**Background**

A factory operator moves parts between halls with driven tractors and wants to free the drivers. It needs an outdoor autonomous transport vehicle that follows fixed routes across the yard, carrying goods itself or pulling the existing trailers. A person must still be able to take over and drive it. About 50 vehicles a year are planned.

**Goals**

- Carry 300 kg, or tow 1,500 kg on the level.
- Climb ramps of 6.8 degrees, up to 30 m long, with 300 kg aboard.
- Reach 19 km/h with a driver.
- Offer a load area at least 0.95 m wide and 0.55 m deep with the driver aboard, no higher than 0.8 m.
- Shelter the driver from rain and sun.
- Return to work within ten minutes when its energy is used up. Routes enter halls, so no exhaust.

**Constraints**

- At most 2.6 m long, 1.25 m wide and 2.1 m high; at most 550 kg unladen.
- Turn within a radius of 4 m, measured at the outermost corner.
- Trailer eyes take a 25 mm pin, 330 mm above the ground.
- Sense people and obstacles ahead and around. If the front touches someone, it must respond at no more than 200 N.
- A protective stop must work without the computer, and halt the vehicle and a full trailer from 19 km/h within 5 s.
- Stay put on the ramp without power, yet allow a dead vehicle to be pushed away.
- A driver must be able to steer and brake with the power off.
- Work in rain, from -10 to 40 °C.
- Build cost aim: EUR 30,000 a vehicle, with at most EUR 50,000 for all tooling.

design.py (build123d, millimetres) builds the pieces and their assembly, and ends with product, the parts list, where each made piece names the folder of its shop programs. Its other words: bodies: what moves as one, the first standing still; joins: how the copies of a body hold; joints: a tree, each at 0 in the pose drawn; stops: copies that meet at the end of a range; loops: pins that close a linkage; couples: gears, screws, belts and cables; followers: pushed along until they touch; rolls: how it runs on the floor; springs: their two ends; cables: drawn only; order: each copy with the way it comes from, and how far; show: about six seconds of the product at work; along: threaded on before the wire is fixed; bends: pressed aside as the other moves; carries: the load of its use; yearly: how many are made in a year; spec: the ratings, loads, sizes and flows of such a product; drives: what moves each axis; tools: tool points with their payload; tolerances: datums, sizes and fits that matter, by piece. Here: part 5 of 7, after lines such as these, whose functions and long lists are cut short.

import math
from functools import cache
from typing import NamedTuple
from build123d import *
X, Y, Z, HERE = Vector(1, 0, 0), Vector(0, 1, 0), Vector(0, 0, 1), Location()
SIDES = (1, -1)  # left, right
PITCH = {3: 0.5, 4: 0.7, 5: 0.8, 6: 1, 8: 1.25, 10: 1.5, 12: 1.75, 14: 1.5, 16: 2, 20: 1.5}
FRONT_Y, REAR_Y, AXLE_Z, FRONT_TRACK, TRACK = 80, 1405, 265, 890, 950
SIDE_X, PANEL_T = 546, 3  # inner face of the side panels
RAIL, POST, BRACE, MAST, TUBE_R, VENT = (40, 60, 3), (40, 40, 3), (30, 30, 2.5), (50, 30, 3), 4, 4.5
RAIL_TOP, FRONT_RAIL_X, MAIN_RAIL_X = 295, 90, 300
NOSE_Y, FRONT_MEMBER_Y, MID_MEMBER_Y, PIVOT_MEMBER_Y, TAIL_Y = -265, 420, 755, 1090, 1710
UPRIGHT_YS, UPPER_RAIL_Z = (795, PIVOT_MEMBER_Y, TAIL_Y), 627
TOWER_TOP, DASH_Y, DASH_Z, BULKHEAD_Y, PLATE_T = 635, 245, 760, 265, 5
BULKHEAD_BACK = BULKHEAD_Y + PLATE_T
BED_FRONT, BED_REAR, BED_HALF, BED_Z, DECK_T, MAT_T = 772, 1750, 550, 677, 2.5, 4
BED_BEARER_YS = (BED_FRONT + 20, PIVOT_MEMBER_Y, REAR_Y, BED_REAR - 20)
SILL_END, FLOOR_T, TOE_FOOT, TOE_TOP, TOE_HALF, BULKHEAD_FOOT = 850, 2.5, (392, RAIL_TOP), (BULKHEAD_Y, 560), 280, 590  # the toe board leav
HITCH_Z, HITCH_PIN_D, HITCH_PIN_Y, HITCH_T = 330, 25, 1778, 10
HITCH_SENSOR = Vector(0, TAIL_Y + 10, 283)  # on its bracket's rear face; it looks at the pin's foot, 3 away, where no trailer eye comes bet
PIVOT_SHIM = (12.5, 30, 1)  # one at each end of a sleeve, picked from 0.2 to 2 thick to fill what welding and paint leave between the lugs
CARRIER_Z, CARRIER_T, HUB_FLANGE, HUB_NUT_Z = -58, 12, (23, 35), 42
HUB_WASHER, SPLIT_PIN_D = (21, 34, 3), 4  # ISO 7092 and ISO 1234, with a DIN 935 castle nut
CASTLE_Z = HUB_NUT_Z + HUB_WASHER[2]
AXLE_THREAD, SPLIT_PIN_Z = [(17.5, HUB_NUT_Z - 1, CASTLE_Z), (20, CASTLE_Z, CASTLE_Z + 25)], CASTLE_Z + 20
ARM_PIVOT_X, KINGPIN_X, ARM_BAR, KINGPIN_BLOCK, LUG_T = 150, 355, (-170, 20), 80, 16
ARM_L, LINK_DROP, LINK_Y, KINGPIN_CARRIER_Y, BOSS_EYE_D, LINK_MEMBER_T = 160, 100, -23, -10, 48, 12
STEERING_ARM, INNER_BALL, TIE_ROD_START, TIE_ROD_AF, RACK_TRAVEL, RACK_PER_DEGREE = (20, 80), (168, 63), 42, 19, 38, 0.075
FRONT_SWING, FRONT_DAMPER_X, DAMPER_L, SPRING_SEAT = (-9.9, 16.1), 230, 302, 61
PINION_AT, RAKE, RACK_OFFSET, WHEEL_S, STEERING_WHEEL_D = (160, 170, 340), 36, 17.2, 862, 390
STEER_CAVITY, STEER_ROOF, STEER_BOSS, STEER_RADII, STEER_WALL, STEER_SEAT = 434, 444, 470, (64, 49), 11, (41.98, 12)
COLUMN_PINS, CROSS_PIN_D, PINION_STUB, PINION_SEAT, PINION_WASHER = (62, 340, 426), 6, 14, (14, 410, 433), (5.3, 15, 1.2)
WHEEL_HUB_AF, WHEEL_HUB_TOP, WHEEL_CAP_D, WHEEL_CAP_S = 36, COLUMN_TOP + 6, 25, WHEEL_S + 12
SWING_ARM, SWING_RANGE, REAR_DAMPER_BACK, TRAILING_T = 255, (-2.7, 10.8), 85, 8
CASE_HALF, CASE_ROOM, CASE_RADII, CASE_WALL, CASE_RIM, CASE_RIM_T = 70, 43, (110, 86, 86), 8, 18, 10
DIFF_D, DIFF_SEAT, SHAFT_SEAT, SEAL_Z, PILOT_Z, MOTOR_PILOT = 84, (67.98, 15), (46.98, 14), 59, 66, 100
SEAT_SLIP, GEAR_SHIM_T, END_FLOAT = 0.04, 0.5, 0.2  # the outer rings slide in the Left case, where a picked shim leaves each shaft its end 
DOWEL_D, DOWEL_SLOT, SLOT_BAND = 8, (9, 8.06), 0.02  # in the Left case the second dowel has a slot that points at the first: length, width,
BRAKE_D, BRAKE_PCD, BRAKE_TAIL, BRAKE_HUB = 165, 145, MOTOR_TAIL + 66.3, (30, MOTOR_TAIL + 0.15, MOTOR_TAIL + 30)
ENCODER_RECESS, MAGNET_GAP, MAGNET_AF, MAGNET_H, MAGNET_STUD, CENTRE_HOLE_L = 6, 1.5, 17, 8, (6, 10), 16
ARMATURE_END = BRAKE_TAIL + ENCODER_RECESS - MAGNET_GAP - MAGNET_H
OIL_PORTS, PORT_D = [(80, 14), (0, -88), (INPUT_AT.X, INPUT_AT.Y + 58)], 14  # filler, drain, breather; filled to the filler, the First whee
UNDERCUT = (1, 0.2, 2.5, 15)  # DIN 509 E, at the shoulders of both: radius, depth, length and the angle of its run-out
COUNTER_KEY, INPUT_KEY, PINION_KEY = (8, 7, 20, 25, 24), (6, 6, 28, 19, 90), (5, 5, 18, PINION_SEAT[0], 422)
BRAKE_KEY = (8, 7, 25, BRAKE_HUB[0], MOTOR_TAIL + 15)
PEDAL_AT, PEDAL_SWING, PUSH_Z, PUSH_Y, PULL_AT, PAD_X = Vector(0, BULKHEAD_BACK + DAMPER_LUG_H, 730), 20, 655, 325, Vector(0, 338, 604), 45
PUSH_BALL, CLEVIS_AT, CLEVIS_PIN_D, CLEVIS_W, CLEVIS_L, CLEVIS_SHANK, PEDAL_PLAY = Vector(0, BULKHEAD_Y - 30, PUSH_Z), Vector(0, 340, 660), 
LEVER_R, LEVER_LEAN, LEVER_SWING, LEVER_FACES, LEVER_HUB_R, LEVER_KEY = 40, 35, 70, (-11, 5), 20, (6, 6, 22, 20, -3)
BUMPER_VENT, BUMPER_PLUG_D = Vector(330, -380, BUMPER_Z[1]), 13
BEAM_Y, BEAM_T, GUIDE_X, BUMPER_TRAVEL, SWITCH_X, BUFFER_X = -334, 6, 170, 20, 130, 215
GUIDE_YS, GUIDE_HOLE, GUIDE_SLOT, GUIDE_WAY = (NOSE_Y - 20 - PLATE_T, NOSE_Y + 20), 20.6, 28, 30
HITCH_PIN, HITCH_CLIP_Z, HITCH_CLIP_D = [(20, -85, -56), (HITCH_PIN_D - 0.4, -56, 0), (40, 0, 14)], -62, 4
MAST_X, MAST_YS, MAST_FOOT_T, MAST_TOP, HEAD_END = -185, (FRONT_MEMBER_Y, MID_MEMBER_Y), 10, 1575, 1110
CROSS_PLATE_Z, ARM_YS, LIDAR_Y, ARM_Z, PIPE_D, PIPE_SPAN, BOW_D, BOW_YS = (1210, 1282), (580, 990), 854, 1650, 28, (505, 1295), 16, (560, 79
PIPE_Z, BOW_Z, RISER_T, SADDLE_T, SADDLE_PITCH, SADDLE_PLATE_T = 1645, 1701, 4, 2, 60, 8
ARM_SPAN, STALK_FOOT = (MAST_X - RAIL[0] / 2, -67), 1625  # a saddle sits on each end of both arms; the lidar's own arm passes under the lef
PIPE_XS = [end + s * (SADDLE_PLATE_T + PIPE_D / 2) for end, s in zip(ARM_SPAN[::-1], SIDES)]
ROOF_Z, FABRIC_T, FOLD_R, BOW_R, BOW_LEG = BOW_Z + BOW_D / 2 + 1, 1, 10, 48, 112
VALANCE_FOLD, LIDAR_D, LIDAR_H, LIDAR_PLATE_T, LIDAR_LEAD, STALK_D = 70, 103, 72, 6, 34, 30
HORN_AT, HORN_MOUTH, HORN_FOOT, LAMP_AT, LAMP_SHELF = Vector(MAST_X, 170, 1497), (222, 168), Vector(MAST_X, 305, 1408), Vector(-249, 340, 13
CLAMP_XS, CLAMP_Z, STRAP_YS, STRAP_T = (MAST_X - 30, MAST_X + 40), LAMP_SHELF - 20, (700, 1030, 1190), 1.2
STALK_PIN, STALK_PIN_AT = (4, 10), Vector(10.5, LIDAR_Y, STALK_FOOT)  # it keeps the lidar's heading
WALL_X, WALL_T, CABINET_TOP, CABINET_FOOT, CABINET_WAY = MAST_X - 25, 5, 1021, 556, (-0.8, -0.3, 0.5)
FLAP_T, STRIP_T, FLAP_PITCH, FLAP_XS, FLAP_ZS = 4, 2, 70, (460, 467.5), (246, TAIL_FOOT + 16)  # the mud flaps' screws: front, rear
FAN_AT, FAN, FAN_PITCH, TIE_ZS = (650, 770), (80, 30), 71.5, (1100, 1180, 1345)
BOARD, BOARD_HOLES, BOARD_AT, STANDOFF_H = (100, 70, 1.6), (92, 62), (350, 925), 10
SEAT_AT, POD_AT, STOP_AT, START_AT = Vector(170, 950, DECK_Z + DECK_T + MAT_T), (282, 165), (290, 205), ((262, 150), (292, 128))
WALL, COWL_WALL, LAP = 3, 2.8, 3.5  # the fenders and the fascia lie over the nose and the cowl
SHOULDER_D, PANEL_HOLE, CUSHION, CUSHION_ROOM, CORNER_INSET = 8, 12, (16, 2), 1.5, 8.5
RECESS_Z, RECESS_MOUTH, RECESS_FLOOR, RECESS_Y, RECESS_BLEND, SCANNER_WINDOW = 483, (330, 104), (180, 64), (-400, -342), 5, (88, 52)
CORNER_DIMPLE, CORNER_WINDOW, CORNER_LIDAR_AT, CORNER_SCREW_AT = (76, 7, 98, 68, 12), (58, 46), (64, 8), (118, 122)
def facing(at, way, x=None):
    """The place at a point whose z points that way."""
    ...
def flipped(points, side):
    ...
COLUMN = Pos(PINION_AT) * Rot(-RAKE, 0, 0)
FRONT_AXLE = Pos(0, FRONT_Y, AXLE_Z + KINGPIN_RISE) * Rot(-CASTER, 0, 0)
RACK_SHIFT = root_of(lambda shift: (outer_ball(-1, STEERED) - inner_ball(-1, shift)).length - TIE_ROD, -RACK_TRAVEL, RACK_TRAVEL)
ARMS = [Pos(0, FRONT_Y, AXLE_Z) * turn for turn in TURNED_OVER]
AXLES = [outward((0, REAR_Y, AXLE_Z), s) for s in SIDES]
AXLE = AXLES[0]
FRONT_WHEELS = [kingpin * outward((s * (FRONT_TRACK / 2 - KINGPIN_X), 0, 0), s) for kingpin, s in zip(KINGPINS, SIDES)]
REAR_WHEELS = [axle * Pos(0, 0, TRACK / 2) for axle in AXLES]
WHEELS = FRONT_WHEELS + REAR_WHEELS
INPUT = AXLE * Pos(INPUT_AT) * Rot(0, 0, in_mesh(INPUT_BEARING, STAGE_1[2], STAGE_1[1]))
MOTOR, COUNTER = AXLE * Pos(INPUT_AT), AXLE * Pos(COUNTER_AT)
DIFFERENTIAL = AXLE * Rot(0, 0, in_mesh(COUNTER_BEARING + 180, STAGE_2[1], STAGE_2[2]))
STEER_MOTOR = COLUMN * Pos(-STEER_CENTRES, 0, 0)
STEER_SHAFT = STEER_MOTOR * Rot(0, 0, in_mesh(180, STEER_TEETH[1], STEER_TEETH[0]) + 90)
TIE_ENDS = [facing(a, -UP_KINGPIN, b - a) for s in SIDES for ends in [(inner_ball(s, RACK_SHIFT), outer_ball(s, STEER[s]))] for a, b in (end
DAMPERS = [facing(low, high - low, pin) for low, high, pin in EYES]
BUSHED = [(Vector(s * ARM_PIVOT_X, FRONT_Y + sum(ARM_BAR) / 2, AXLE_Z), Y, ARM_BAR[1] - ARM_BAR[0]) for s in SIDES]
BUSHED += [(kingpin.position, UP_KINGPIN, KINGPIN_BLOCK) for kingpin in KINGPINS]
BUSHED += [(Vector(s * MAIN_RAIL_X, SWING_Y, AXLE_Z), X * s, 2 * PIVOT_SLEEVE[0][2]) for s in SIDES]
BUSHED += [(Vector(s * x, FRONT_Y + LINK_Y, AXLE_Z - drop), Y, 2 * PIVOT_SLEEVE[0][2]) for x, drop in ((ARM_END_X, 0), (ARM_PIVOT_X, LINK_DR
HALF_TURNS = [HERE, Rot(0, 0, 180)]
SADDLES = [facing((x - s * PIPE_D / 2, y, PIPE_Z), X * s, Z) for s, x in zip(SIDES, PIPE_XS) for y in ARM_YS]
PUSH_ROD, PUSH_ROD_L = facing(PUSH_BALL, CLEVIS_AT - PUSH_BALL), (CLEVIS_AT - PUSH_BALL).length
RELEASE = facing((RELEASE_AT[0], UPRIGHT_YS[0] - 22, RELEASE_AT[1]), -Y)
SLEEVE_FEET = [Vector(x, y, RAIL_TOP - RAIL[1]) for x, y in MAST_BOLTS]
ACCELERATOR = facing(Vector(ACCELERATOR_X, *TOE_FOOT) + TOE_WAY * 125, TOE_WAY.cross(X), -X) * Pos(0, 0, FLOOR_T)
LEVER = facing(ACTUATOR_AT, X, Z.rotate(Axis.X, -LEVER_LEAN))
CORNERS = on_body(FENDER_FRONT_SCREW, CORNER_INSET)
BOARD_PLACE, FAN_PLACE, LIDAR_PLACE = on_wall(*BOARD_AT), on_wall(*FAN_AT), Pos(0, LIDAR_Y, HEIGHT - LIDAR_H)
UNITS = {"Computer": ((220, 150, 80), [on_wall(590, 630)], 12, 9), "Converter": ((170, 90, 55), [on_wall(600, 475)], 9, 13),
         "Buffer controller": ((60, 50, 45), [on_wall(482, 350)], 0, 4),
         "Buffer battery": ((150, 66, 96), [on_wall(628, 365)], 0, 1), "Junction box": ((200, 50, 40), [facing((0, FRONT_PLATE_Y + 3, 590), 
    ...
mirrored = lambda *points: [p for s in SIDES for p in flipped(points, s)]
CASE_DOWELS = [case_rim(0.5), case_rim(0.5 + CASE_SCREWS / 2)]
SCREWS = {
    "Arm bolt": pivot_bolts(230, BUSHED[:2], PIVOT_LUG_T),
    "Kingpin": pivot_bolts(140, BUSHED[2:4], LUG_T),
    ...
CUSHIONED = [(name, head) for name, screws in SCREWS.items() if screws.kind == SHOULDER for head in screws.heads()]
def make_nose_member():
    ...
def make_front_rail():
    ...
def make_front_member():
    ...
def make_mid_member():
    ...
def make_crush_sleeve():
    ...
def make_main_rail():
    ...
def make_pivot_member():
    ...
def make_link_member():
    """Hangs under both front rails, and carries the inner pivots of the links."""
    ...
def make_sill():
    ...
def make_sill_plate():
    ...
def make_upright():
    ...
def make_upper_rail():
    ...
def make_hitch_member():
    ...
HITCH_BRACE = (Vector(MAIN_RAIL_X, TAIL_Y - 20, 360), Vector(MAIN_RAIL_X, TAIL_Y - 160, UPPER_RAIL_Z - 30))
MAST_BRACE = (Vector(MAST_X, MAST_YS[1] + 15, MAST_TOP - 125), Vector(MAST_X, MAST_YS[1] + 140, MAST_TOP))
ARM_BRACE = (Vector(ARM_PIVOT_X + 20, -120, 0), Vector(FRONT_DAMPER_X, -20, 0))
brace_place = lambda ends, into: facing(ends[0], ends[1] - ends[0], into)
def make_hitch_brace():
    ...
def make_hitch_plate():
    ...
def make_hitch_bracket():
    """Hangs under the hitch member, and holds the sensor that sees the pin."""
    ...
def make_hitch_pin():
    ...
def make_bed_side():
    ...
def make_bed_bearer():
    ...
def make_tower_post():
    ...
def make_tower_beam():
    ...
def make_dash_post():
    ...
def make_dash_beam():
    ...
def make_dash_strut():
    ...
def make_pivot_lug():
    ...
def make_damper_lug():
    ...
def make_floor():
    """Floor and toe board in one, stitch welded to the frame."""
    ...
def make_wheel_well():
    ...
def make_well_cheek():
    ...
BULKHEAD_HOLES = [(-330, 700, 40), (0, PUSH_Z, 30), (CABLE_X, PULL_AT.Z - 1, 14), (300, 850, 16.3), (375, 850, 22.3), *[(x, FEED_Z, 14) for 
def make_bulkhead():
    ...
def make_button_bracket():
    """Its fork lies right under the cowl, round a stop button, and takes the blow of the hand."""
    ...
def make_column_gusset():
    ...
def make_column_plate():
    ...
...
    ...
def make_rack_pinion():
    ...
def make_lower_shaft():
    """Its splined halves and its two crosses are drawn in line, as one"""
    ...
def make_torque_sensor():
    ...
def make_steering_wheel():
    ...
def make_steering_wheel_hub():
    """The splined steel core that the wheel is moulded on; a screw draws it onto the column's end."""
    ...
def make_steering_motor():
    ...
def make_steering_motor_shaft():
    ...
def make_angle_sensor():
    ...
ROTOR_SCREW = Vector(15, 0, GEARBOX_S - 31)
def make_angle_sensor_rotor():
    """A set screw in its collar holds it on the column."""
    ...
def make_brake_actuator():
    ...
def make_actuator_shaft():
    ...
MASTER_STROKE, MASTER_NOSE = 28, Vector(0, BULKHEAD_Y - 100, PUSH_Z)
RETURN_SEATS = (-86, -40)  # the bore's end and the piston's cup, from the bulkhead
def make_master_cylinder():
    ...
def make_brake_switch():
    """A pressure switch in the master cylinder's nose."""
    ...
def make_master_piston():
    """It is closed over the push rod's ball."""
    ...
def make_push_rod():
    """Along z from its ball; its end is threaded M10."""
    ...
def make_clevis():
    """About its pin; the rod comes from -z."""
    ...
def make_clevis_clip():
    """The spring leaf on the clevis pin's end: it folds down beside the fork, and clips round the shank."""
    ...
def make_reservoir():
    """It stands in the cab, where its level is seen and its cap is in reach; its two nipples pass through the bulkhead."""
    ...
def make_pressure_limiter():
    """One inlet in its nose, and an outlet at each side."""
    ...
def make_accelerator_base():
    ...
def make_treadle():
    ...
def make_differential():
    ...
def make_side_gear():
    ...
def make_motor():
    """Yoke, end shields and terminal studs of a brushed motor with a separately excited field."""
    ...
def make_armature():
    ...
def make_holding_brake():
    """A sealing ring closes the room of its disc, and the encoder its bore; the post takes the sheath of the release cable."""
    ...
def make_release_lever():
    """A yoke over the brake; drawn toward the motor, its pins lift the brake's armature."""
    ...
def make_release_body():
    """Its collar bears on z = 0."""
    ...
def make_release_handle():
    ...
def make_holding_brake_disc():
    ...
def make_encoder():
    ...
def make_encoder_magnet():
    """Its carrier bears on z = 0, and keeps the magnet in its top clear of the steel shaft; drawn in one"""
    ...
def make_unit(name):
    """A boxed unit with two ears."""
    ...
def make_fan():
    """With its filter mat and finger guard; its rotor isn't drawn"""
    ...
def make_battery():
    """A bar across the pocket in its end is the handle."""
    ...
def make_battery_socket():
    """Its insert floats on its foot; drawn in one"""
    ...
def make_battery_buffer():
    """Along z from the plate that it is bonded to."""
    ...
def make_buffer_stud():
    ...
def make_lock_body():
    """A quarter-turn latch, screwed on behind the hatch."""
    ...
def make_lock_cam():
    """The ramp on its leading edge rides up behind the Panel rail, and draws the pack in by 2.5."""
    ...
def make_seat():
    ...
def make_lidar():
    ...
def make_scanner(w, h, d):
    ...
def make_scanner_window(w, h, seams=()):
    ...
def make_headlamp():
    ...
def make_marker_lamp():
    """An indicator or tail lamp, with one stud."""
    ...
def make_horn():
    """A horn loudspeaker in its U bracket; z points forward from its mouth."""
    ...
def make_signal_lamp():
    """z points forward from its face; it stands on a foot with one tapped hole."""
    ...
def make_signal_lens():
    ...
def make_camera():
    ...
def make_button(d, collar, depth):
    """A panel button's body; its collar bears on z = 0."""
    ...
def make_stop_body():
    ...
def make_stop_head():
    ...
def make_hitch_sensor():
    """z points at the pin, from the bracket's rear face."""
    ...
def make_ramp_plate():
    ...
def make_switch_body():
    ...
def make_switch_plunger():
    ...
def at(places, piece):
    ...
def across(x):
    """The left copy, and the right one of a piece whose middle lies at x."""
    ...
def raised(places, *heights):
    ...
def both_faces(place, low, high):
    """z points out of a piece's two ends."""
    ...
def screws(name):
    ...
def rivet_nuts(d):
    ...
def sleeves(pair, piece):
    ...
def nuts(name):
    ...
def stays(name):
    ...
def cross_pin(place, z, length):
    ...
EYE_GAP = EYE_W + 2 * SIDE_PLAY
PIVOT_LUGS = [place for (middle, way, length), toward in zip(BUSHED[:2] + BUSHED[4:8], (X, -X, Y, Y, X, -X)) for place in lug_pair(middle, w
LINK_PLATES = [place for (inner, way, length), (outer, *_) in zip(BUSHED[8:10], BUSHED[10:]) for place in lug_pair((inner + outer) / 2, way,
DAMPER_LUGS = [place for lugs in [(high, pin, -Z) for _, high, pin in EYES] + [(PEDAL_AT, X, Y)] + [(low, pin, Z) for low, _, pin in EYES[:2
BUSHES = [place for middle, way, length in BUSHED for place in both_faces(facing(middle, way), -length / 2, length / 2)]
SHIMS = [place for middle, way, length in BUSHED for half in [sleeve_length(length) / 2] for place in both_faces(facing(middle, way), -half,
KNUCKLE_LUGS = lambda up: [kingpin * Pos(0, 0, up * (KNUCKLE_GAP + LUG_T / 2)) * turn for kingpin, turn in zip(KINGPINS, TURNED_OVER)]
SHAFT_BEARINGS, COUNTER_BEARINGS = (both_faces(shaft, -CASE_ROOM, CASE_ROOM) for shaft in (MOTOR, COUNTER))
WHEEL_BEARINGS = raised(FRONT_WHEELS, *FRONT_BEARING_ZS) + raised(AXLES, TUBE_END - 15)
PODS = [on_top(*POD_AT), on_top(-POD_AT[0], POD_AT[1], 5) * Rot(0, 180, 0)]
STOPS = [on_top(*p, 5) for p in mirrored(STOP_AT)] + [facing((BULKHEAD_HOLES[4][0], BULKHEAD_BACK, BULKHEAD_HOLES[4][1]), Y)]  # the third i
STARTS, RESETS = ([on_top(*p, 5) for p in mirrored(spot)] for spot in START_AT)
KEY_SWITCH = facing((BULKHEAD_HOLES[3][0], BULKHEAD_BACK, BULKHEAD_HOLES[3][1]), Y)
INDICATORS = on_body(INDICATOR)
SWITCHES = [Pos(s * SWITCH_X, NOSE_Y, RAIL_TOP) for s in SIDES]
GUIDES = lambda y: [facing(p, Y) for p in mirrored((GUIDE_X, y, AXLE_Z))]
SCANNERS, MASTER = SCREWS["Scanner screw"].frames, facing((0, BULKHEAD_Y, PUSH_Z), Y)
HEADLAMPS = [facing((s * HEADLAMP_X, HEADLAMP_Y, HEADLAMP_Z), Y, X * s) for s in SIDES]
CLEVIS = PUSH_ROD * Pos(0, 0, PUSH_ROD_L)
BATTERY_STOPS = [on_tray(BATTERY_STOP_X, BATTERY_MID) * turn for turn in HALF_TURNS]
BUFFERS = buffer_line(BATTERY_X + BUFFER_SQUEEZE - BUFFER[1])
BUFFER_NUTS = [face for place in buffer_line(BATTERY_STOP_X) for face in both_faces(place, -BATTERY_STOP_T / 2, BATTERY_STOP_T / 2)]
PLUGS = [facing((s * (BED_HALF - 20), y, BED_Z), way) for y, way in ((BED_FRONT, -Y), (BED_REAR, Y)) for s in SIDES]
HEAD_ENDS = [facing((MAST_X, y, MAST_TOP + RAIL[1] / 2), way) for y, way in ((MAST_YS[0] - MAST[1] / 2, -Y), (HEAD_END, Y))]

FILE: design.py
ARM_ENDS = [facing(HORN_FOOT - Vector(0, 20, BRACE[1] / 2), -Y), facing((STALK_D / 2 + 5, LIDAR_Y, STALK_FOOT - BRACE[1] / 2), X)]
PIPE_ENDS = [facing((x, y, PIPE_Z), way) for x in PIPE_XS for y, way in zip(PIPE_SPAN, (-Y, Y))]
BOW_ENDS = [facing(*flipped([BOW_KNEE + LEG_WAY * BOW_LEG + Vector(0, y, BOW_Z), LEG_WAY], s)) for y in BOW_YS for s in SIDES]
PORTS = [AXLE * facing((*port, -CASE_HALF), -Z) for port in OIL_PORTS]
STRIPS = [facing(p, way) for x, y, z, way in zip(FLAP_XS, (FRONT_MEMBER_Y + 20 + FLAP_T, TAIL_Y + 20 - FLAP_T), FLAP_ZS, (Y, -Y)) for p in mirrored((x, y, z))]
CABLE_PINS = [LEVER * Pos(LEVER_R, 0, LEVER_FACES[1]), facing(PULL_AT + X * 5, X)]
LOCKS, JAM_NUTS = SCREWS["Lock screw"].frames, [end * facing((TIE_ROD_START, 0, 0), -X) for end in TIE_ENDS]
SPLIT_PINS = [wheel * facing((0, -10, SPLIT_PIN_Z), Y) for wheel in WHEELS]
HITCH_PLACE, PLUG_SEAL = Pos(0, HITCH_PIN_Y, HITCH_Z + 26), (PORT_D, 18, 1.5)
SENSOR_PLACE = facing(HITCH_SENSOR, Y)
SCANNER_SIZE, CORNER_LIDAR_SIZE = (96, 70, 48), (76, 66, 77)

if __name__ == "__main__":
    assembly = Compound(children=[
        # frame
        make_front_member(),  # Front member-1
        make_nose_member(),  # Nose member-1
        *at(across(FRONT_RAIL_X), make_front_rail()),  # Front rail
        make_mid_member(),  # Mid member-1
        *at(map(Pos, SLEEVE_FEET), make_crush_sleeve()),  # Crush sleeve
        *at([Pos(0, y, 0) * side for y in (0, MID_MEMBER_Y - FRONT_MEMBER_Y) for side in across(MAIN_RAIL_X)], make_main_rail()),  # Main rail
        make_pivot_member(),  # Pivot member-1
        make_link_member(),  # Link member-1
        *at(across(SIDE_X - 20), make_sill()),  # Sill
        *at(across(SIDE_X + PANEL_T / 2), make_sill_plate()),  # Sill plate
        *at([Pos(s * MAIN_RAIL_X, y, 0) * Rot(0, 0, 180 * (y == TAIL_Y)) * Pos(-MAIN_RAIL_X, -UPRIGHT_YS[0], 0) for y in UPRIGHT_YS for s in SIDES], make_upright()),  # Upright
        *at(across(MAIN_RAIL_X), make_upper_rail()),  # Upper rail
        make_hitch_member(),  # Hitch member-1
        *at([side * brace_place(HITCH_BRACE, -Y) for side in across(MAIN_RAIL_X)], make_hitch_brace()),  # Hitch brace
        *at(raised([HERE], HITCH_Z - 26, HITCH_Z + 26 - HITCH_T), make_hitch_plate()),  # Hitch plate
        HITCH_PLACE * make_hitch_pin(),  # Hitch pin-1
        HITCH_PLACE * Pos(0, 0, HITCH_CLIP_Z) * make_hitch_clip(),  # Hitch clip-1
        make_hitch_bracket(),  # Hitch bracket-1
        SENSOR_PLACE * make_hitch_sensor(),  # Hitch sensor-1
        *at(both_faces(SENSOR_PLACE, -PLATE_T, 0), make_ring(12, 17, 4)),  # Hitch nut
        *at(across(BED_HALF - 20), make_bed_side()),  # Bed side
        *at([Pos(0, y - REAR_Y, 0) for y in BED_BEARER_YS], make_bed_bearer()),  # Bed bearer
        *at(across(FRONT_RAIL_X), make_tower_post()),  # Tower post
        make_tower_beam(),  # Tower beam-1

        *at(across(FRONT_RAIL_X), make_dash_post()),  # Dash post
        make_dash_beam(),  # Dash beam-1
        *at(across(FRONT_RAIL_X), make_dash_strut()),  # Dash strut
        *at(PIVOT_LUGS, make_pivot_lug()),  # Pivot lug
        *at(DAMPER_LUGS, make_damper_lug()),  # Damper lug
        make_floor(),  # Floor-1
        *at(across((SIDE_X - PLATE_T + TOE_HALF + FLOOR_T) / 2), make_wheel_well()),  # Wheel well
        *at(across(TOE_HALF + FLOOR_T / 2), make_well_cheek()),  # Well cheek
        make_bulkhead(),  # Bulkhead-1
        *at([Pos(s * STOP_AT[0], 0, 0) for s in SIDES], make_button_bracket()),  # Button bracket
        *at([Pos(PINION_AT[0] + x, 0, 0) for x in (-50, 70)], make_column_gusset()),  # Column gusset
        COLUMN * make_column_plate(),  # Column plate-1
        make_actuator_plate(),  # Actuator plate-1
        make_actuator_gusset(),  # Actuator gusset-1
        make_front_plate(),  # Front plate-1
        *at(across(FRONT_RAIL_X), make_front_gusset()),  # Front gusset
        make_lamp_plate(),  # Lamp plate-1
        make_lamp_bracket(),  # Lamp bracket-1
        *at(stays("Fascia stay"), make_fascia_stay()),  # Fascia stay
        *at(stays("Fender stay"), make_fender_stay()),  # Fender stay
        *at(stays("Cowl stay"), make_cowl_stay()),  # Cowl stay
        *at(stays("Nose stay"), make_nose_stay()),  # Nose stay
        *at(stays("Corner stay"), make_corner_stay()),  # Corner stay
        *at(across(SIDE_X - PLATE_T / 2), make_fender_post()),  # Fender post
        *at(across(SIDE_X - PLATE_T / 2), make_panel_rail()),  # Panel rail
        *at(across(SIDE_X - PLATE_T / 2), make_panel_post()),  # Panel post
        make_cabinet_frame(),  # Cabinet frame-1
        make_battery_tray(),  # Battery tray-1
        make_battery_keeper(),  # Battery keeper-1
        *at(BATTERY_STOPS, make_battery_stop()),  # Battery stop
        GUIDES(GUIDE_YS[0])[0] * make_guide_plate(),  # Guide plate-1
        *at(GUIDES(GUIDE_YS[0])[1:] + GUIDES(GUIDE_YS[1]), make_slot_plate()),  # Slot plate
        *at([facing(p, -Y) for p in mirrored((BUFFER_X, NOSE_Y - 20, AXLE_Z))], make_bumper_stop()),  # Bumper stop
        *rivet_nuts(4),  # Rivet nut M4
        *rivet_nuts(5),  # Rivet nut M5
        *rivet_nuts(6),  # Rivet nut M6
        # rear axle
        AXLE * make_left_case(),  # Left case-1
        AXLE * make_right_case(),  # Right case-1
        *at([AXLE * Pos(dowel - Z * 8) for dowel in CASE_DOWELS], make_pin(DOWEL_D, 16)),  # Case dowel
        *screws("Case screw"),  # Case screw
        *at(PORTS, make_ring(*PLUG_SEAL)),  # Plug seal
        *at(raised(PORTS[:2], PLUG_SEAL[2]), make_oil_plug()),  # Oil plug
        PORTS[2] * Pos(0, 0, PLUG_SEAL[2]) * make_breather(),  # Breather-1
        INPUT * make_input_shaft(),  # Input shaft-1
        INPUT * make_key(INPUT_KEY),  # Input key-1
        COUNTER * make_countershaft(),  # Countershaft-1
        COUNTER * make_key(COUNTER_KEY),  # Counter key-1
        COUNTER * make_first_wheel(),  # First wheel-1
        DIFFERENTIAL * make_final_wheel(),  # Final wheel-1
        *screws("Final wheel screw"),  # Final wheel screw
        DIFFERENTIAL * make_differential(),  # Differential-1
        *at(AXLES, make_side_gear()),  # Side gear
        *at(SHAFT_BEARINGS, make_race("6204", False)),  # Shaft bearing inner
        *at(SHAFT_BEARINGS, make_race("6204", True)),  # Shaft bearing outer
        *at(COUNTER_BEARINGS, make_race("NJ204", False)),  # Counter bearing inner
        *at(COUNTER_BEARINGS, make_race("NJ204", True)),  # Counter bearing outer
        *at(raised(AXLES, CASE_ROOM), make_race("6008", False)),  # Differential bearing inner
        *at(raised(AXLES, CASE_ROOM), make_race("6008", True)),  # Differential bearing outer
        *at(raised([MOTOR, COUNTER], CASE_ROOM + SHAFT_SEAT[1]), make_ring(37, 47, GEAR_SHIM_T)),  # Shaft shim
        AXLE * Pos(0, 0, CASE_ROOM + DIFF_SEAT[1]) * make_ring(55, 68, GEAR_SHIM_T),  # Differential shim-1
        *at(raised(AXLES, SEAL_Z), make_ring(25, 40, 7)),  # Axle seal
        MOTOR * Pos(0, 0, SEAL_Z) * make_ring(20, 35, 7),  # Input seal-1
        *at(AXLES, make_axle_tube()),  # Axle tube
        *at(AXLES, make_inner_flange()),  # Inner flange
        *at(REAR_WHEELS, make_outer_flange()),  # Outer flange
        *at(raised(AXLES, *[MAIN_RAIL_X + s * (EYE_GAP + TRAILING_T) / 2 for s in (-1, 1)]), make_trailing_plate()),  # Trailing plate
        *sleeves(BUSHED[4:], make_pivot_sleeve()),  # Pivot sleeve
        *screws("Tube screw"),  # Tube screw
        *at(AXLES, make_half_shaft()),  # Half shaft
        *at(REAR_WHEELS, make_caliper_carrier()),  # Caliper carrier
        *screws("Carrier screw"),  # Carrier screw
        *at(REAR_WHEELS, make_rear_hub()),  # Rear hub
        MOTOR * make_motor(),  # Motor-1
        INPUT * make_armature(),  # Armature-1
        *screws("Motor screw"),  # Motor screw
        MOTOR * make_holding_brake(),  # Holding brake-1
        INPUT * make_holding_brake_disc(),  # Holding brake disc-1
        MOTOR * make_release_lever(),  # Release lever-1
        RELEASE * make_release_body(),  # Release body-1
        RELEASE * make_release_handle(),  # Release handle-1
        INPUT * make_key(BRAKE_KEY),  # Brake key-1
        INPUT * Pos(0, 0, BRAKE_HUB[2]) * make_circlip(),  # Brake circlip-1
        *screws("Holding brake screw"),  # Holding brake screw
        INPUT * Pos(0, 0, ARMATURE_END) * make_encoder_magnet(),  # Encoder magnet-1
        MOTOR * make_encoder(),  # Encoder-1
        *screws("Encoder screw"),  # Encoder screw
        # suspension
        *at(BUSHES, make_bush()),  # Bush
        *sleeves(BUSHED[:2], make_arm_sleeve()),  # Arm sleeve
        *sleeves(BUSHED[2:4], make_kingpin_sleeve()),  # Kingpin sleeve
        *sleeves(BUSHED[4:], make_swing_sleeve()),  # Swing sleeve
        *at(SHIMS, make_ring(*PIVOT_SHIM)),  # Pivot shim
        *screws("Swing bolt"),  # Swing bolt
        *nuts("Swing bolt"),  # Swing bolt nut
        *at(ARMS, make_arm_bar()),  # Arm bar
        *at(ARMS, make_arm_tube()),  # Arm tube
        *at([arm * brace_place(ARM_BRACE, X) for arm in ARMS], make_arm_brace()),  # Arm brace
        *at(ARMS, make_arm_plate()),  # Arm plate
        *at(LINK_PLATES, make_link_plate()),  # Link plate
        *at([Pos(0, FRONT_Y + KINGPIN_CARRIER_Y, AXLE_Z) * turn for turn in HALF_TURNS], make_kingpin_carrier()),  # Kingpin carrier
        *at([FRONT_AXLE * Pos(s * KINGPIN_X, 0, 0) for s in SIDES], make_kingpin_block()),  # Kingpin block
        *screws("Link bolt"),  # Link bolt
        *nuts("Link bolt"),  # Link bolt nut
        *screws("Arm bolt"),  # Arm bolt
        *nuts("Arm bolt"),  # Arm bolt nut
        *at(DAMPERS[:2], make_damper_body("Front")),  # Front damper
        *at(DAMPERS[:2], make_damper_rod("Front")),  # Front damper rod
        *at(raised(DAMPERS[:2], SPRING_SEAT), make_coil(*COIL_OVERS["Front"][2:4], DAMPER_L - 2 * SPRING_SEAT)),  # Front spring
        *at(raised(DAMPERS[:2], DAMPER_L - SPRING_SEAT - BUMP_RUBBER[2]), make_ring(*BUMP_RUBBER)),  # Bump rubber
        *at(DAMPERS[2:], make_damper_body("Rear")),  # Rear damper
        *at(DAMPERS[2:], make_damper_rod("Rear")),  # Rear damper rod
        *at(raised(DAMPERS[2:], SPRING_SEAT), make_coil(*COIL_OVERS["Rear"][2:4], DAMPER_L - 2 * SPRING_SEAT)),  # Rear spring
        *at(raised(DAMPERS[2:], DAMPER_L - SPRING_SEAT - BUMP_RUBBER[2]), make_ring(*BUMP_RUBBER)),  # Rear bump rubber
        *screws("Damper bolt"),  # Damper bolt
        *nuts("Damper bolt"),  # Damper bolt nut
        *screws("Trailing bolt"),  # Trailing bolt
        *nuts("Trailing bolt"),  # Trailing bolt nut
        # knuckles and wheels
        *at(FRONT_WHEELS, make_knuckle_plate()),  # Knuckle plate
        *at(FRONT_WHEELS, make_stub_axle()),  # Stub axle
        *at(KNUCKLE_LUGS(-1), make_knuckle_lug()),  # Knuckle lug
        *at(KNUCKLE_LUGS(1), make_steering_arm()),  # Steering arm
        *screws("Kingpin"),  # Kingpin
        *nuts("Kingpin"),  # Kingpin nut
        *at(FRONT_WHEELS, make_front_hub()),  # Front hub
        *at(FRONT_WHEELS, make_hub_spacer()),  # Hub spacer
        *at(WHEEL_BEARINGS, make_race("6205", False, UNDERCUT[0])),  # Wheel bearing inner
        *at(WHEEL_BEARINGS, make_race("6205", True)),  # Wheel bearing outer
        *at(raised(WHEELS, HUB_NUT_Z), make_ring(*HUB_WASHER)),  # Hub washer
        *at(raised(WHEELS, CASTLE_Z), make_nut(20, "DIN935")),  # Hub nut
        *at(SPLIT_PINS, make_split_pin()),  # Split pin
        *at(SCREWS["Wheel stud"].heads(), make_wheel_stud()),  # Wheel stud
        *at(WHEELS, make_brake_disc()),  # Brake disc
        *at(WHEELS, make_caliper()),  # Caliper
        *screws("Caliper bolt"),  # Caliper bolt
        *at(WHEELS, make_wheel()),  # Wheel
        *at(WHEELS, make_tyre()),  # Tyre
        *at(SCREWS["Wheel stud"].nuts(), make_wheel_nut()),  # Wheel nut
        # steering
        make_rack_housing(),  # Rack housing-1
        Pos(RACK_SHIFT, 0, 0) * make_rack_bar(),  # Rack bar-1
        COLUMN * make_rack_pinion(),  # Rack pinion-1
        *screws("Rack screw"),  # Rack screw
        *at(TIE_ENDS[::2], make_tie_rod()),  # Tie rod
        *at(TIE_ENDS[1::2], make_ball_end()),  # Ball end
        *at(TIE_ENDS[::2], make_ball_end(left_hand=True)),  # Left-hand ball end
        *at(TIE_ENDS, make_ball_stud()),  # Ball stud
        *at(JAM_NUTS[1::2], make_nut(12, "ISO4035")),  # Tie rod nut
        *at(JAM_NUTS[::2], make_nut(12, "ISO4035")),  # Left-hand nut
        COLUMN * make_lower_shaft(),  # Lower shaft-1
        COLUMN * make_column_shaft(),  # Column shaft-1
        COLUMN * make_column_gear(),  # Column gear-1
        COLUMN * make_steering_case(),  # Steering case-1
        COLUMN * Pos(0, 0, STEER_CAVITY) * make_race("6004", False),  # Column bearing inner-1
        COLUMN * Pos(0, 0, STEER_CAVITY) * make_race("6004", True),  # Column bearing outer-1
        COLUMN * make_column_tube(),  # Column tube-1
        COLUMN * make_column_flange(),  # Column flange-1
        *screws("Column flange screw"),  # Column flange screw
        COLUMN * make_torque_sensor(),  # Torque sensor-1
        COLUMN * make_column_bush(),  # Column bush-1
        COLUMN * make_steering_wheel(),  # Steering wheel-1
        COLUMN * make_steering_wheel_hub(),  # Steering wheel hub-1
        *screws("Steering wheel screw"),  # Steering wheel screw
        COLUMN * Pos(0, 0, WHEEL_CAP_S) * make_round_plug(WHEEL_CAP_D),  # Steering wheel cap-1
        STEER_MOTOR * make_steering_motor(),  # Steering motor-1
        STEER_SHAFT * make_steering_motor_shaft(),  # Steering motor shaft-1
        STEER_SHAFT * make_steering_pinion(),  # Steering pinion-1
        STEER_SHAFT * make_key(PINION_KEY),  # Pinion key-1
        STEER_SHAFT * Pos(0, 0, PINION_SEAT[1] - PINION_WASHER[2]) * make_ring(*PINION_WASHER),  # Pinion washer-1
        *screws("Pinion screw"),  # Pinion screw
        *at([cross_pin(COLUMN, s, 30) for s in COLUMN_PINS], make_pin(CROSS_PIN_D, 30)),  # Cross pin
        COLUMN * make_angle_sensor(),  # Angle sensor-1
        COLUMN * make_angle_sensor_rotor(),  # Angle sensor rotor-1
        COLUMN * facing(ROTOR_SCREW, X) * make_set_screw(4, 5),  # Rotor set screw-1
        *screws("Angle sensor screw"),  # Angle sensor screw
        *screws("Steering motor screw"),  # Steering motor screw
        *screws("Gearbox screw"),  # Gearbox screw
        # pedals and brake actuator
        make_brake_pedal(),  # Brake pedal-1
        facing(PEDAL_AT, X) * make_pedal_boss(),  # Pedal boss-1
        facing(PEDAL_AT, X) * make_pedal_sleeve(),  # Pedal sleeve-1
        PEDAL_PAD * make_pedal_pad(),  # Pedal pad-1
        *screws("Pedal bolt"),  # Pedal bolt
        *nuts("Pedal bolt"),  # Pedal bolt nut
        make_master_cylinder(),  # Master cylinder-1
        MASTER * make_master_piston(),  # Master piston-1
        MASTER * Pos(0, 0, RETURN_SEATS[0]) * make_coil(1.6, 15, RETURN_SEATS[1] - RETURN_SEATS[0]),  # Return spring-1
        PUSH_ROD * make_push_rod(),  # Push rod-1
        CLEVIS * make_clevis(),  # Clevis-1
        CLEVIS * facing((0, 0, -CLEVIS_L), -Z) * make_nut(10, "ISO4035"),  # Clevis nut-1
        CLEVIS * facing((-CLEVIS_W / 2 - 2, 0, 0), X) * make_pin(CLEVIS_PIN_D - 0.06, CLEVIS_W + 4),  # Clevis pin-1
        CLEVIS * make_clevis_clip(),  # Clevis clip-1
        *screws("Master cylinder screw"),  # Master cylinder screw
        make_reservoir(),  # Reservoir-1
        *screws("Reservoir screw"),  # Reservoir screw
        make_pressure_limiter(),  # Pressure limiter-1
        *screws("Limiter screw"),  # Limiter screw
        facing(MASTER_NOSE, -Y) * make_brake_switch(),  # Brake switch-1
        make_brake_actuator(),  # Brake actuator-1
        LEVER * make_actuator_shaft(),  # Actuator shaft-1
        LEVER * make_brake_lever(),  # Brake lever-1
        LEVER * make_key(LEVER_KEY),  # Lever key-1
        LEVER * facing(LEVER_SCREW, -X) * make_set_screw(6, 10),  # Lever set screw-1
        *at(CABLE_PINS, make_cable_pin()),  # Cable pin
        *screws("Actuator screw"),  # Actuator screw
        ACCELERATOR * make_accelerator_base(),  # Accelerator-1
        ACCELERATOR * make_treadle(),  # Treadle-1
        *screws("Accelerator screw"),  # Accelerator screw
        # bumper
        make_bumper(),  # Bumper-1
        Pos(BUMPER_VENT) * make_round_plug(BUMPER_PLUG_D),  # Bumper plug-1
        *rivet_nuts(8),  # Rivet nut M8
        make_bumper_beam(),  # Bumper beam-1
        *screws("Bumper bolt"),  # Bumper bolt
        *at(GUIDES(BEAM_Y), make_guide_pin()),  # Guide pin
        *at(GUIDES(BEAM_Y), make_bumper_spring()),  # Bumper spring
        *screws("Guide screw"),  # Guide screw
        *at(SWITCHES, make_switch_body()),  # Bumper switch
        *at(SWITCHES, make_switch_plunger()),  # Switch plunger
        *screws("Switch screw"),  # Switch screw
        # mast and canopy
        *at([Pos(0, y - MAST_YS[0], 0) for y in MAST_YS], make_mast_foot()),  # Mast foot
        make_front_post(),  # Front post-1
        make_rear_post(),  # Rear post-1
        make_mast_rung(),  # Mast rung-1
        make_mast_head(),  # Mast head-1
        brace_place(MAST_BRACE, Y) * make_mast_brace(),  # Mast brace-1
        *at([Pos(0, y, 0) for y in ARM_YS], make_canopy_arm()),  # Canopy arm
        make_lidar_arm(),  # Lidar arm-1
        *at(SADDLES, make_saddle_plate()),  # Saddle plate
        make_horn_arm(),  # Horn arm-1
        *screws("Mast bolt"),  # Mast bolt
        *nuts("Mast bolt"),  # Mast bolt nut
        *at(raised([HERE], *TIE_ZS), make_cable_tie()),  # Cable tie
        make_cross_plate(),  # Cross plate-1
        *screws("Cross plate screw"),  # Cross plate screw
        *at([Pos(x, 0, PIPE_Z) for x in PIPE_XS], make_canopy_pipe()),  # Canopy pipe
        *at([Pos(x, y, PIPE_Z) for x in PIPE_XS for y in BOW_YS], make_bow_riser()),  # Bow riser
        *at([Pos(0, y, BOW_Z) for y in BOW_YS], make_canopy_bow()),  # Canopy bow
        *at([Pos(p) for p in mirrored(HEM_ROD_AT)], make_hem_rod()),  # Hem rod
        *at(PIPE_ENDS, make_round_plug(PIPE_D)),  # Pipe plug
        *at(BOW_ENDS, make_round_plug(BOW_D)),  # Bow plug
        make_camera_bracket(),  # Camera bracket-1
        *at(SADDLES, make_saddle()),  # Saddle
        *screws("Pipe bolt"),  # Pipe bolt
        make_canopy_cover(),  # Canopy cover-1
        *at([Pos(s * 280, y, BOW_Z) for y in BOW_YS for s in SIDES], make_cover_strap()),  # Cover strap
        *at([Pos(0, y, 0) * Rot(0, 0, 180) for y in STRAP_YS], make_tie_strap(-PIPE_XS[1])),  # Tie strap
        *at([Pos(0, y, 0) for y in STRAP_YS[::2]], make_tie_strap(PIPE_XS[0])),  # Long strap
        make_lidar_stalk(),  # Lidar stalk-1
        Pos(STALK_PIN_AT - Z * BRACE[2]) * make_pin(*STALK_PIN),  # Stalk pin-1
        LIDAR_PLACE * make_lidar_plate(),  # Lidar plate-1
        LIDAR_PLACE * make_lidar(),  # Lidar-1
        LIDAR_PLACE * Pos(0, 0, 20) * make_ring(84, LIDAR_D - 1, 38),  # Lidar window-1
        *screws("Lidar screw"),  # Lidar screw
        *screws("Stalk screw"),  # Stalk screw
        facing(HORN_AT, -Y) * make_horn(),  # Loudspeaker-1
        *screws("Horn screw"),  # Horn screw
        make_lamp_shelf(),  # Lamp shelf-1
        make_clamp_plate(),  # Clamp plate-1
        *screws("Lamp shelf screw"),  # Lamp shelf screw
        *nuts("Lamp shelf screw"),  # Lamp shelf screw nut
        facing(LAMP_AT, -Y) * make_signal_lamp(),  # Signal lamp-1
        facing(LAMP_AT, -Y) * make_signal_lens(),  # Signal lens-1
        *screws("Lamp screw"),  # Lamp screw
        make_camera(),  # Rear camera-1
        *screws("Camera screw"),  # Camera screw
        # electrics
        make_cabinet_wall(),  # Cabinet wall-1
        make_wall_seal(),  # Wall seal-1
        *screws("Wall screw"),  # Wall screw
        *at(UNITS["Computer"][1], make_unit("Computer")),  # Computer
        *at(UNITS["Converter"][1], make_unit("Converter")),  # Converter
        *at(UNITS["Buffer controller"][1], make_unit("Buffer controller")),  # Buffer controller
        *at(UNITS["Buffer battery"][1], make_unit("Buffer battery")),  # Buffer battery

        *at(UNITS["Ethernet switch"][1], make_unit("Ethernet switch")),  # Ethernet switch
        *at(UNITS["Safety relay"][1], make_unit("Safety relay")),  # Safety relay
        *at(UNITS["Radio unit"][1], make_unit("Radio unit")),  # Radio unit
        *at(UNITS["Amplifier"][1], make_unit("Amplifier")),  # Amplifier
        *at(UNITS["Servo driver"][1], make_unit("Servo driver")),  # Servo driver
        *at(UNITS["Traction controller"][1], make_unit("Traction controller")),  # Traction controller
        *at(UNITS["Contactor"][1], make_unit("Contactor")),  # Contactor
        *at(UNITS["Main fuse"][1], make_unit("Main fuse")),  # Main fuse
        *at(UNITS["Inertial unit"][1], make_unit("Inertial unit")),  # Inertial unit
        *at(UNITS["Touch screen"][1], make_unit("Touch screen")),  # Touch screen
        *at(UNITS["Junction box"][1], make_unit("Junction box")),  # Junction box
        *screws("Unit screw"),  # Unit screw
        *screws("Box screw"),  # Box screw
        FAN_PLACE * make_fan(),  # Cabinet fan-1
        *screws("Fan screw"),  # Fan screw
        *at([BOARD_PLACE * Pos(x, y, -WALL_T) for x, y, _ in SCREWS["Board screw"].seats], make_ring(3, 4.2, STANDOFF_H + WALL_T)),  # Standoff
        BOARD_PLACE * Pos(0, 0, STANDOFF_H) * make_interface_board(),  # Interface board-1
        *screws("Board screw"),  # Board screw
        facing((WALL_X, *WALL_GROMMETS[0]), -X) * make_mast_grommet(),  # Mast grommet-1
        facing((WALL_X, *WALL_GROMMETS[1]), -X) * make_grommet(30, WALL_T),  # Wall grommet-1
        facing((BULKHEAD_HOLES[0][0], BULKHEAD_Y, BULKHEAD_HOLES[0][1]), Y) * make_grommet(BULKHEAD_HOLES[0][2], PLATE_T),  # Bulkhead grommet-1
        facing((SEAT_PANEL_HOLE[0], UPRIGHT_YS[0] - 20, SEAT_PANEL_HOLE[1]), -Y) * make_grommet(50, 2),  # Panel grommet-1
        KEY_SWITCH * make_button(16, 12, 34),  # Key switch-1
        facing((88, BULKHEAD_BACK, 855), Y) * make_ramp_plate(),  # Ramp plate-1
        make_battery_socket(),  # Battery socket-1
        *screws("Socket screw"),  # Socket screw
        *at(SCREWS["Runner screw"].frames, make_battery_runner()),  # Battery runner
        *screws("Runner screw"),  # Runner screw
        *at(BUFFERS, make_battery_buffer()),  # Battery buffer
        *at(BUFFERS, make_buffer_stud()),  # Buffer stud
        *at(BUFFER_NUTS, make_nut(8, "ISO4035")),  # Buffer nut
        make_battery(),  # Battery-1
        make_battery_hatch(),  # Battery hatch-1
        *screws("Hatch screw"),  # Hatch screw
        *at(LOCKS, make_lock_body()),  # Latch
        *at(LOCKS, make_lock_cam()),  # Latch cam
        *screws("Lock screw"),  # Lock screw
        SCANNERS[0] * make_scanner(*SCANNER_SIZE),  # Nose scanner-1
        SCANNERS[0] * Pos(0, 0, SCANNER_SIZE[2]) * make_scanner_window(SCANNER_WINDOW[0] - 4, SCANNER_WINDOW[1] - 5, [12]),  # Scanner window-1
        *at(SCANNERS[1:], make_scanner(*CORNER_LIDAR_SIZE)),  # Corner lidar
        *at(raised(SCANNERS[1:], CORNER_LIDAR_SIZE[2]), make_scanner_window(CORNER_WINDOW[0] - 3, CORNER_WINDOW[1] - 3)),  # Corner lidar window
        *screws("Scanner screw"),  # Scanner screw
        *at(HEADLAMPS, make_headlamp()),  # Headlamp
        *screws("Headlamp screw"),  # Headlamp screw
        # body
        TOOLS["Nose"] * make_nose(),  # Nose-1
        TOOLS["Cowl"] * make_cowl(),  # Cowl-1
        TOOLS["Fascia"] * make_fascia(),  # Fascia-1
        TOOLS["Left fender"] * make_left_fender(),  # Left fender-1
        TOOLS["Right fender"] * make_right_fender(),  # Right fender-1
        CORNERS[0] * make_left_corner(),  # Left corner-1
        CORNERS[1] * make_right_corner(),  # Right corner-1
        *screws("Body screw"),  # Body screw
        *screws("Nose screw"),  # Nose screw
        *screws("Inner screw"),  # Inner screw
        *at(raised([head for _, head in CUSHIONED], -CUSHION[1]), make_ring(SHOULDER_D, *CUSHION)),  # Panel washer
        *at(PODS, make_button_pod()),  # Button pod
        *at(STOPS, make_stop_body()),  # Stop button
        *at(STOPS, make_stop_head()),  # Stop button head
        *at(raised(STOPS, -11), make_ring(22, 29, 6)),  # Stop button nut
        *at(STARTS, make_button(16, 9, 30)),  # Start button
        *at(RESETS, make_button(16, 9, 30)),  # Reset button
        *at(raised(STARTS + RESETS + [KEY_SWITCH], -9) + raised([RELEASE], -6), make_ring(16, 21, 4)),  # Button nut
        *at(INDICATORS, make_marker_lamp()),  # Indicator
        *at(TAIL_LAMPS, make_marker_lamp()),  # Tail lamp
        *at([lamp * Pos(0, 0, -depth) * Rot(180, 0, 0) for lamps, depth in ((INDICATORS, WALL + 0.1), (TAIL_LAMPS, PANEL_T)) for lamp in lamps], make_nut(6)),  # Lamp nut
        TOOLS["Cabinet cover"] * make_cabinet_cover(),  # Cabinet cover-1
        make_cover_seal(),  # Cover seal-1
        make_mid_panel(),  # Mid panel-1
        *screws("Cabinet screw"),  # Cabinet screw
        *screws("Mid panel screw"),  # Mid panel screw
        make_left_panel(),  # Left panel-1
        make_right_panel(),  # Right panel-1
        *at(across(SIDE_X + PANEL_T / 2), make_rear_panel()),  # Rear panel
        *screws("Side screw"),  # Side screw
        make_seat_panel(),  # Seat panel-1
        *screws("Seat panel screw"),  # Seat panel screw
        make_tail_panel(),  # Tail panel-1
        *screws("Tail screw"),  # Tail screw
        *at([HERE, Pos(0, 2 * (FRONT_MEMBER_Y + 20) + FLAP_T, 0) * Rot(0, 0, 180)], make_front_flap()),  # Front flap
        *screws("Front flap screw"),  # Front flap screw
        *at(across(FLAP_XS[1]), make_rear_flap()),  # Rear flap
        *at(STRIPS, make_flap_strip()),  # Flap strip
        *screws("Rear flap screw"),  # Rear flap screw
        *nuts("Rear flap screw"),  # Rear flap screw nut
        make_deck(),  # Deck-1
        make_mat(),  # Mat-1
        *screws("Deck screw"),  # Deck screw
        *at(PLUGS, make_tube_plug(POST)),  # Tube plug
        *at(HEAD_ENDS, make_tube_plug(RAIL)),  # Head plug
        *at(ARM_ENDS, make_tube_plug(BRACE)),  # Arm plug
        make_seat(),  # Seat-1
        *screws("Seat screw"),  # Seat screw
    ])

# ---------------------------------------------------------------- product
STEEL, STRONG, LIGHT = "mild steel S235", "structural steel S355", "aluminium 5052-H32"
SHAFT, GEAR, BILLET = "alloy steel 42CrMo4", "case-hardening steel 16MnCr5", "aluminium 6061-T6"
BLACK, SILVER, GRAPHITE, ZINC = "black paint", "#c4c6c9 paint", "#2c2d30 paint", "zinc steel"
# Made pieces by material and finish, each with its number of copies
MADE = [
    (STEEL, BLACK, {"Front member": 1, "Nose member": 1, "Front rail": 2, "Mid member": 1, "Crush sleeve": 4, "Main rail": 4, "Pivot member": 1, "Sill": 2, "Sill plate": 2, "Upright": 6, "Upper rail": 2,
                    "Hitch member": 1, "Hitch bracket": 1, "Hitch brace": 2, "Bed side": 2, "Bed bearer": 4, "Tower post": 2, "Tower beam": 1, "Dash post": 2, "Dash beam": 1, "Dash strut": 2, "Floor": 1, "Wheel well": 2, "Well cheek": 2,
                    "Bulkhead": 1, "Column gusset": 2, "Column plate": 1, "Actuator plate": 1, "Actuator gusset": 1, "Front plate": 1, "Lamp plate": 1, "Lamp bracket": 1, "Fascia stay": 2, "Fender stay": 2,
                    "Cowl stay": 2, "Nose stay": 2, "Corner stay": 2, "Fender post": 2, "Panel rail": 2, "Panel post": 2, "Cabinet frame": 1, "Battery tray": 1, "Battery keeper": 1,
                    "Front gusset": 2, "Button bracket": 2, "Battery stop": 2, "Lidar arm": 1, "Saddle plate": 4, "Column flange": 1, "Guide plate": 1, "Slot plate": 3, "Flap strip": 4,
                    "Bumper stop": 2, "Bumper beam": 1, "Mast foot": 2, "Front post": 1, "Rear post": 1, "Mast rung": 1, "Mast head": 1, "Mast brace": 1, "Canopy arm": 2, "Horn arm": 1,
                    "Lamp shelf": 1, "Clamp plate": 1, "Lidar stalk": 1, "Lidar plate": 1, "Column tube": 1, "Pedal boss": 1, "Pedal pad": 1, "Deck": 1, "Seat panel": 1}),
    (STRONG, BLACK, {"Hitch plate": 2, "Pivot lug": 12, "Damper lug": 14, "Axle tube": 2, "Inner flange": 2, "Outer flange": 2, "Trailing plate": 4, "Pivot sleeve": 8, "Caliper carrier": 2,
                     "Link member": 1, "Link plate": 4, "Kingpin carrier": 2, "Arm plate": 2, "Arm bar": 2, "Arm tube": 2, "Arm brace": 2, "Kingpin block": 2, "Knuckle plate": 2, "Knuckle lug": 2, "Steering arm": 2, "Brake pedal": 1}),
    (STEEL, ZINC, {"Canopy pipe": 2, "Bow riser": 6, "Canopy bow": 3, "Hem rod": 2, "Camera bracket": 1, "Hub spacer": 2, "Tie rod": 2}),
    (STRONG, ZINC, {"Brake lever": 1}),
    ("steel C45", ZINC, {"Hitch pin": 1, "Front hub": 2, "Rear hub": 2, "Guide pin": 2}),
    ("steel C45", "blackened steel", {"Column shaft": 1, "Column gear": 1, "Steering pinion": 1}),
    (SHAFT, "blackened steel", {"Half shaft": 2}),
    (SHAFT, BLACK, {"Stub axle": 2}),
    (SHAFT, "nickel", {"Arm sleeve": 2, "Kingpin sleeve": 2, "Swing sleeve": 8, "Pedal sleeve": 1}),
    (GEAR, "blackened steel", {"Input shaft": 1, "Countershaft": 1, "First wheel": 1, "Final wheel": 1}),
    (BILLET, "aluminium", {"Left case": 1, "Right case": 1, "Steering case": 1}),
    (LIGHT, SILVER, {"Mid panel": 1, "Left panel": 1, "Right panel": 1, "Rear panel": 2, "Battery hatch": 1, "Cross plate": 1, "Cabinet wall": 1}),
    (LIGHT, BLACK, {"Tail panel": 1}),
    ("ABS", SILVER, {"Nose": 1, "Cowl": 1, "Cabinet cover": 1, "Button pod": 2}),
    ("ABS", GRAPHITE, {"Fascia": 1, "Left fender": 1, "Right fender": 1, "Left corner": 1, "Right corner": 1}),
    ("HDPE", "#1d1d1f plastic", {"Bumper": 1}),
    ("acetal (POM)", "black plastic", {"Column bush": 1, "Battery runner": 2}),
    ("rubber EPDM", "black rubber", {"Mat": 1, "Front flap": 2, "Rear flap": 2}),
    ("fabric", "#c9c9c9 fabric", {"Canopy cover": 1, "Cover strap": 6}),
    ("stainless steel 304", "stainless steel", {"Bumper spring": 2}),
    ("FR4", "green", {"Interface board": 1}),
]


def thread(male, d, start, end, pitch=None):
    return {"male": male, "d": d, "pitch": pitch or PITCH[d], "from": list(Vector(start)), "to": list(Vector(end))}


def takes(name, count=None):
    """The tapped holes of a bought unit, for these screws."""
    s = SCREWS[name]
    return [thread(False, s.d, Vector(seat) + s.way * s.grip, Vector(seat) + s.way * (s.length + 2)) for seat in s.seats[:count]]


MOTOR_NAME = "DC traction motor 48 V 5 kW, 16 N m at 3000 rpm, 50 N m peak, with a thermistor"
DIFFERENTIAL_NAME = "bevel planetary differential gearbox 84 mm, 1000 N m"
RACK_NAME = "centre take-off steering rack with spreader bar, stroke 76 mm, 27 mm a turn"
STEERING_MOTOR_NAME = "brushless planetary gear motor 80 mm, 48 V 600 W, 7:1, 16 N m at 320 rpm"
ACTUATOR_NAME = "planetary gear motor 80 mm with encoder, 48 V 200 W, 45 N m at 30 rpm, 70 N m peak, keyed shaft 20 for 2500 N radial"
HOLDING_BRAKE_NAME = "spring-applied brake set to 25 N m, 48 V 50 W, bore 30, 165 x 66.3, enclosed to IP65, with hand release lever and release switch"
RELEASE_NAME = "turn-to-lock T-handle with Bowden cable, 18 mm pull, 500 N, for a 16 mm hole"
BUFFER_NAME = "rubber buffer 25 x 15 with a stud M8 x 23, 40 Shore A"
WHEEL_BEARING_NAME = "sealed ball bearing 6205-2RS, 25 x 52 x 15, greased for life, C0 7.8 kN"
COLUMN_BEARING_NAME = "sealed ball bearing 6004-2RS, 20 x 42 x 12, greased for life, C0 5 kN"
MASTER_NAME = "tandem brake master cylinder 19 mm, stroke 28, with hose inlets, return spring and a captive M10 push rod"
BALL_JOINT_NAME = "tie rod ball joints in pairs, shanks M12 right- and left-hand, studs M16 of class 10.9"
WHEEL_NAME = "steering wheel 390 mm, moulded on a steel hub, bore 20 splined 0.8 x 23"
CLEVIS_PIN_NAME = "folding spring clip with hardened pin, ES 10 x 20, for a clevis to DIN 71752"
ROLLER_NAME = "cylindrical roller bearing NJ 204, 20 x 47 x 14, C0 22 kN"
PEDAL_NAME = "electronic floor pedal 5 V with two tracks and return spring"
STOP_NAME = "latching mushroom stop switch for a 22 mm hole, 2 NC, IP65"
coil_over = lambda end: "coil-over damper, {} mm between eyes, spring wire {} x {} outside, {} coils, free length {}".format(DAMPER_L, *COIL_OVERS[end][2:])
BUMP_RUBBERS = ("Bump rubber", "Rear bump rubber")
button_thread = [thread(True, 16, (0, 0, -14), (0, 0, 0), 1)]
horn_nut = Plane(facing(HORN_AT, -Y)).to_local_coords(HORN_FOOT)
stud_thread = [thread(True, 6, (0, 0, 0), (0, 0, -14))]
# Bought units: copies, name as sold, material, finish, grams, threads
BOUGHT = {
    "Motor": (1, MOTOR_NAME, "steel", "dark grey paint", 16000, takes("Holding brake screw")),
    "Armature": (1, MOTOR_NAME, "steel", "copper", 10000, [thread(False, MAGNET_STUD[0], (0, 0, ARMATURE_END), (0, 0, ARMATURE_END - CENTRE_HOLE_L))]),
    "Motor screw": (4, "motor through bolt M6 x 240", "steel", ZINC, 56, [thread(True, 6, (0, 0, -210), (0, 0, -240))]),
    "Holding brake": (1, HOLDING_BRAKE_NAME, "steel", "blackened steel", 5600, takes("Encoder screw")),
    "Release lever": (1, HOLDING_BRAKE_NAME, "steel", ZINC, 210),
    "Release body": (1, RELEASE_NAME, "steel", ZINC, 90, button_thread),
    "Release handle": (1, RELEASE_NAME, "steel", "red plastic", 60),
    "Holding brake disc": (1, HOLDING_BRAKE_NAME, "steel", "steel", 578),
    "Brake key": (1, "parallel key DIN6885 A 8 x 7 x 25", "steel", "steel", 10),
    "Brake circlip": (1, "shaft circlip DIN 471 30 x 1.5, groove 28.6 x 1.6", "spring steel", "blackened steel", 3.3),
    "Encoder": (1, "magnetic shaft-end encoder 5 V, 1024 lines", "aluminium", "black plastic", 90),
    "Encoder magnet": (1, "diametric sensor magnet 6 x 2.5 in a brass carrier, 17 across flats, with a stud M6 x 10", "brass", "brass", 19, [thread(True, MAGNET_STUD[0], (0, 0, 0), (0, 0, -MAGNET_STUD[1]))]),
    "Differential": (1, DIFFERENTIAL_NAME, "cast iron", "cast iron", 2700),
    "Side gear": (2, DIFFERENTIAL_NAME, "steel", "steel", 250),
    "Differential bearing inner": (2, "ball bearing 6008, 40 x 68 x 15", "steel", "steel", 70),
    "Differential bearing outer": (2, "ball bearing 6008, 40 x 68 x 15", "steel", "steel", 120),
    "Counter bearing inner": (2, ROLLER_NAME, "steel", "steel", 35),
    "Counter bearing outer": (2, ROLLER_NAME, "steel", "steel", 80),
    "Wheel bearing inner": (6, WHEEL_BEARING_NAME, "steel", "steel", 43),
    "Wheel bearing outer": (6, WHEEL_BEARING_NAME, "steel", "steel", 87),
    "Column bearing inner": (1, COLUMN_BEARING_NAME, "steel", "steel", 22),
    "Column bearing outer": (1, COLUMN_BEARING_NAME, "steel", "steel", 47),
    "Shaft shim": (2, "shim ring DIN 988 37 x 47, from a set 0.1 to 1 thick", "steel", "steel", 2.6),
    "Differential shim": (1, "shim ring DIN 988 55 x 68, from a set 0.1 to 1 thick", "steel", "steel", 4.9),
    "Axle seal": (2, "shaft seal 25 x 40 x 7 NBR", "rubber NBR", "black rubber", 10),
    "Input seal": (1, "shaft seal 20 x 35 x 7 NBR", "rubber NBR", "black rubber", 8),
    "Oil plug": (2, "screw plug DIN908 M14x1.5, steel, hexagon socket 6", "steel", ZINC, 20, [thread(True, PORT_D, (0, 0, 0), (0, 0, -12))]),
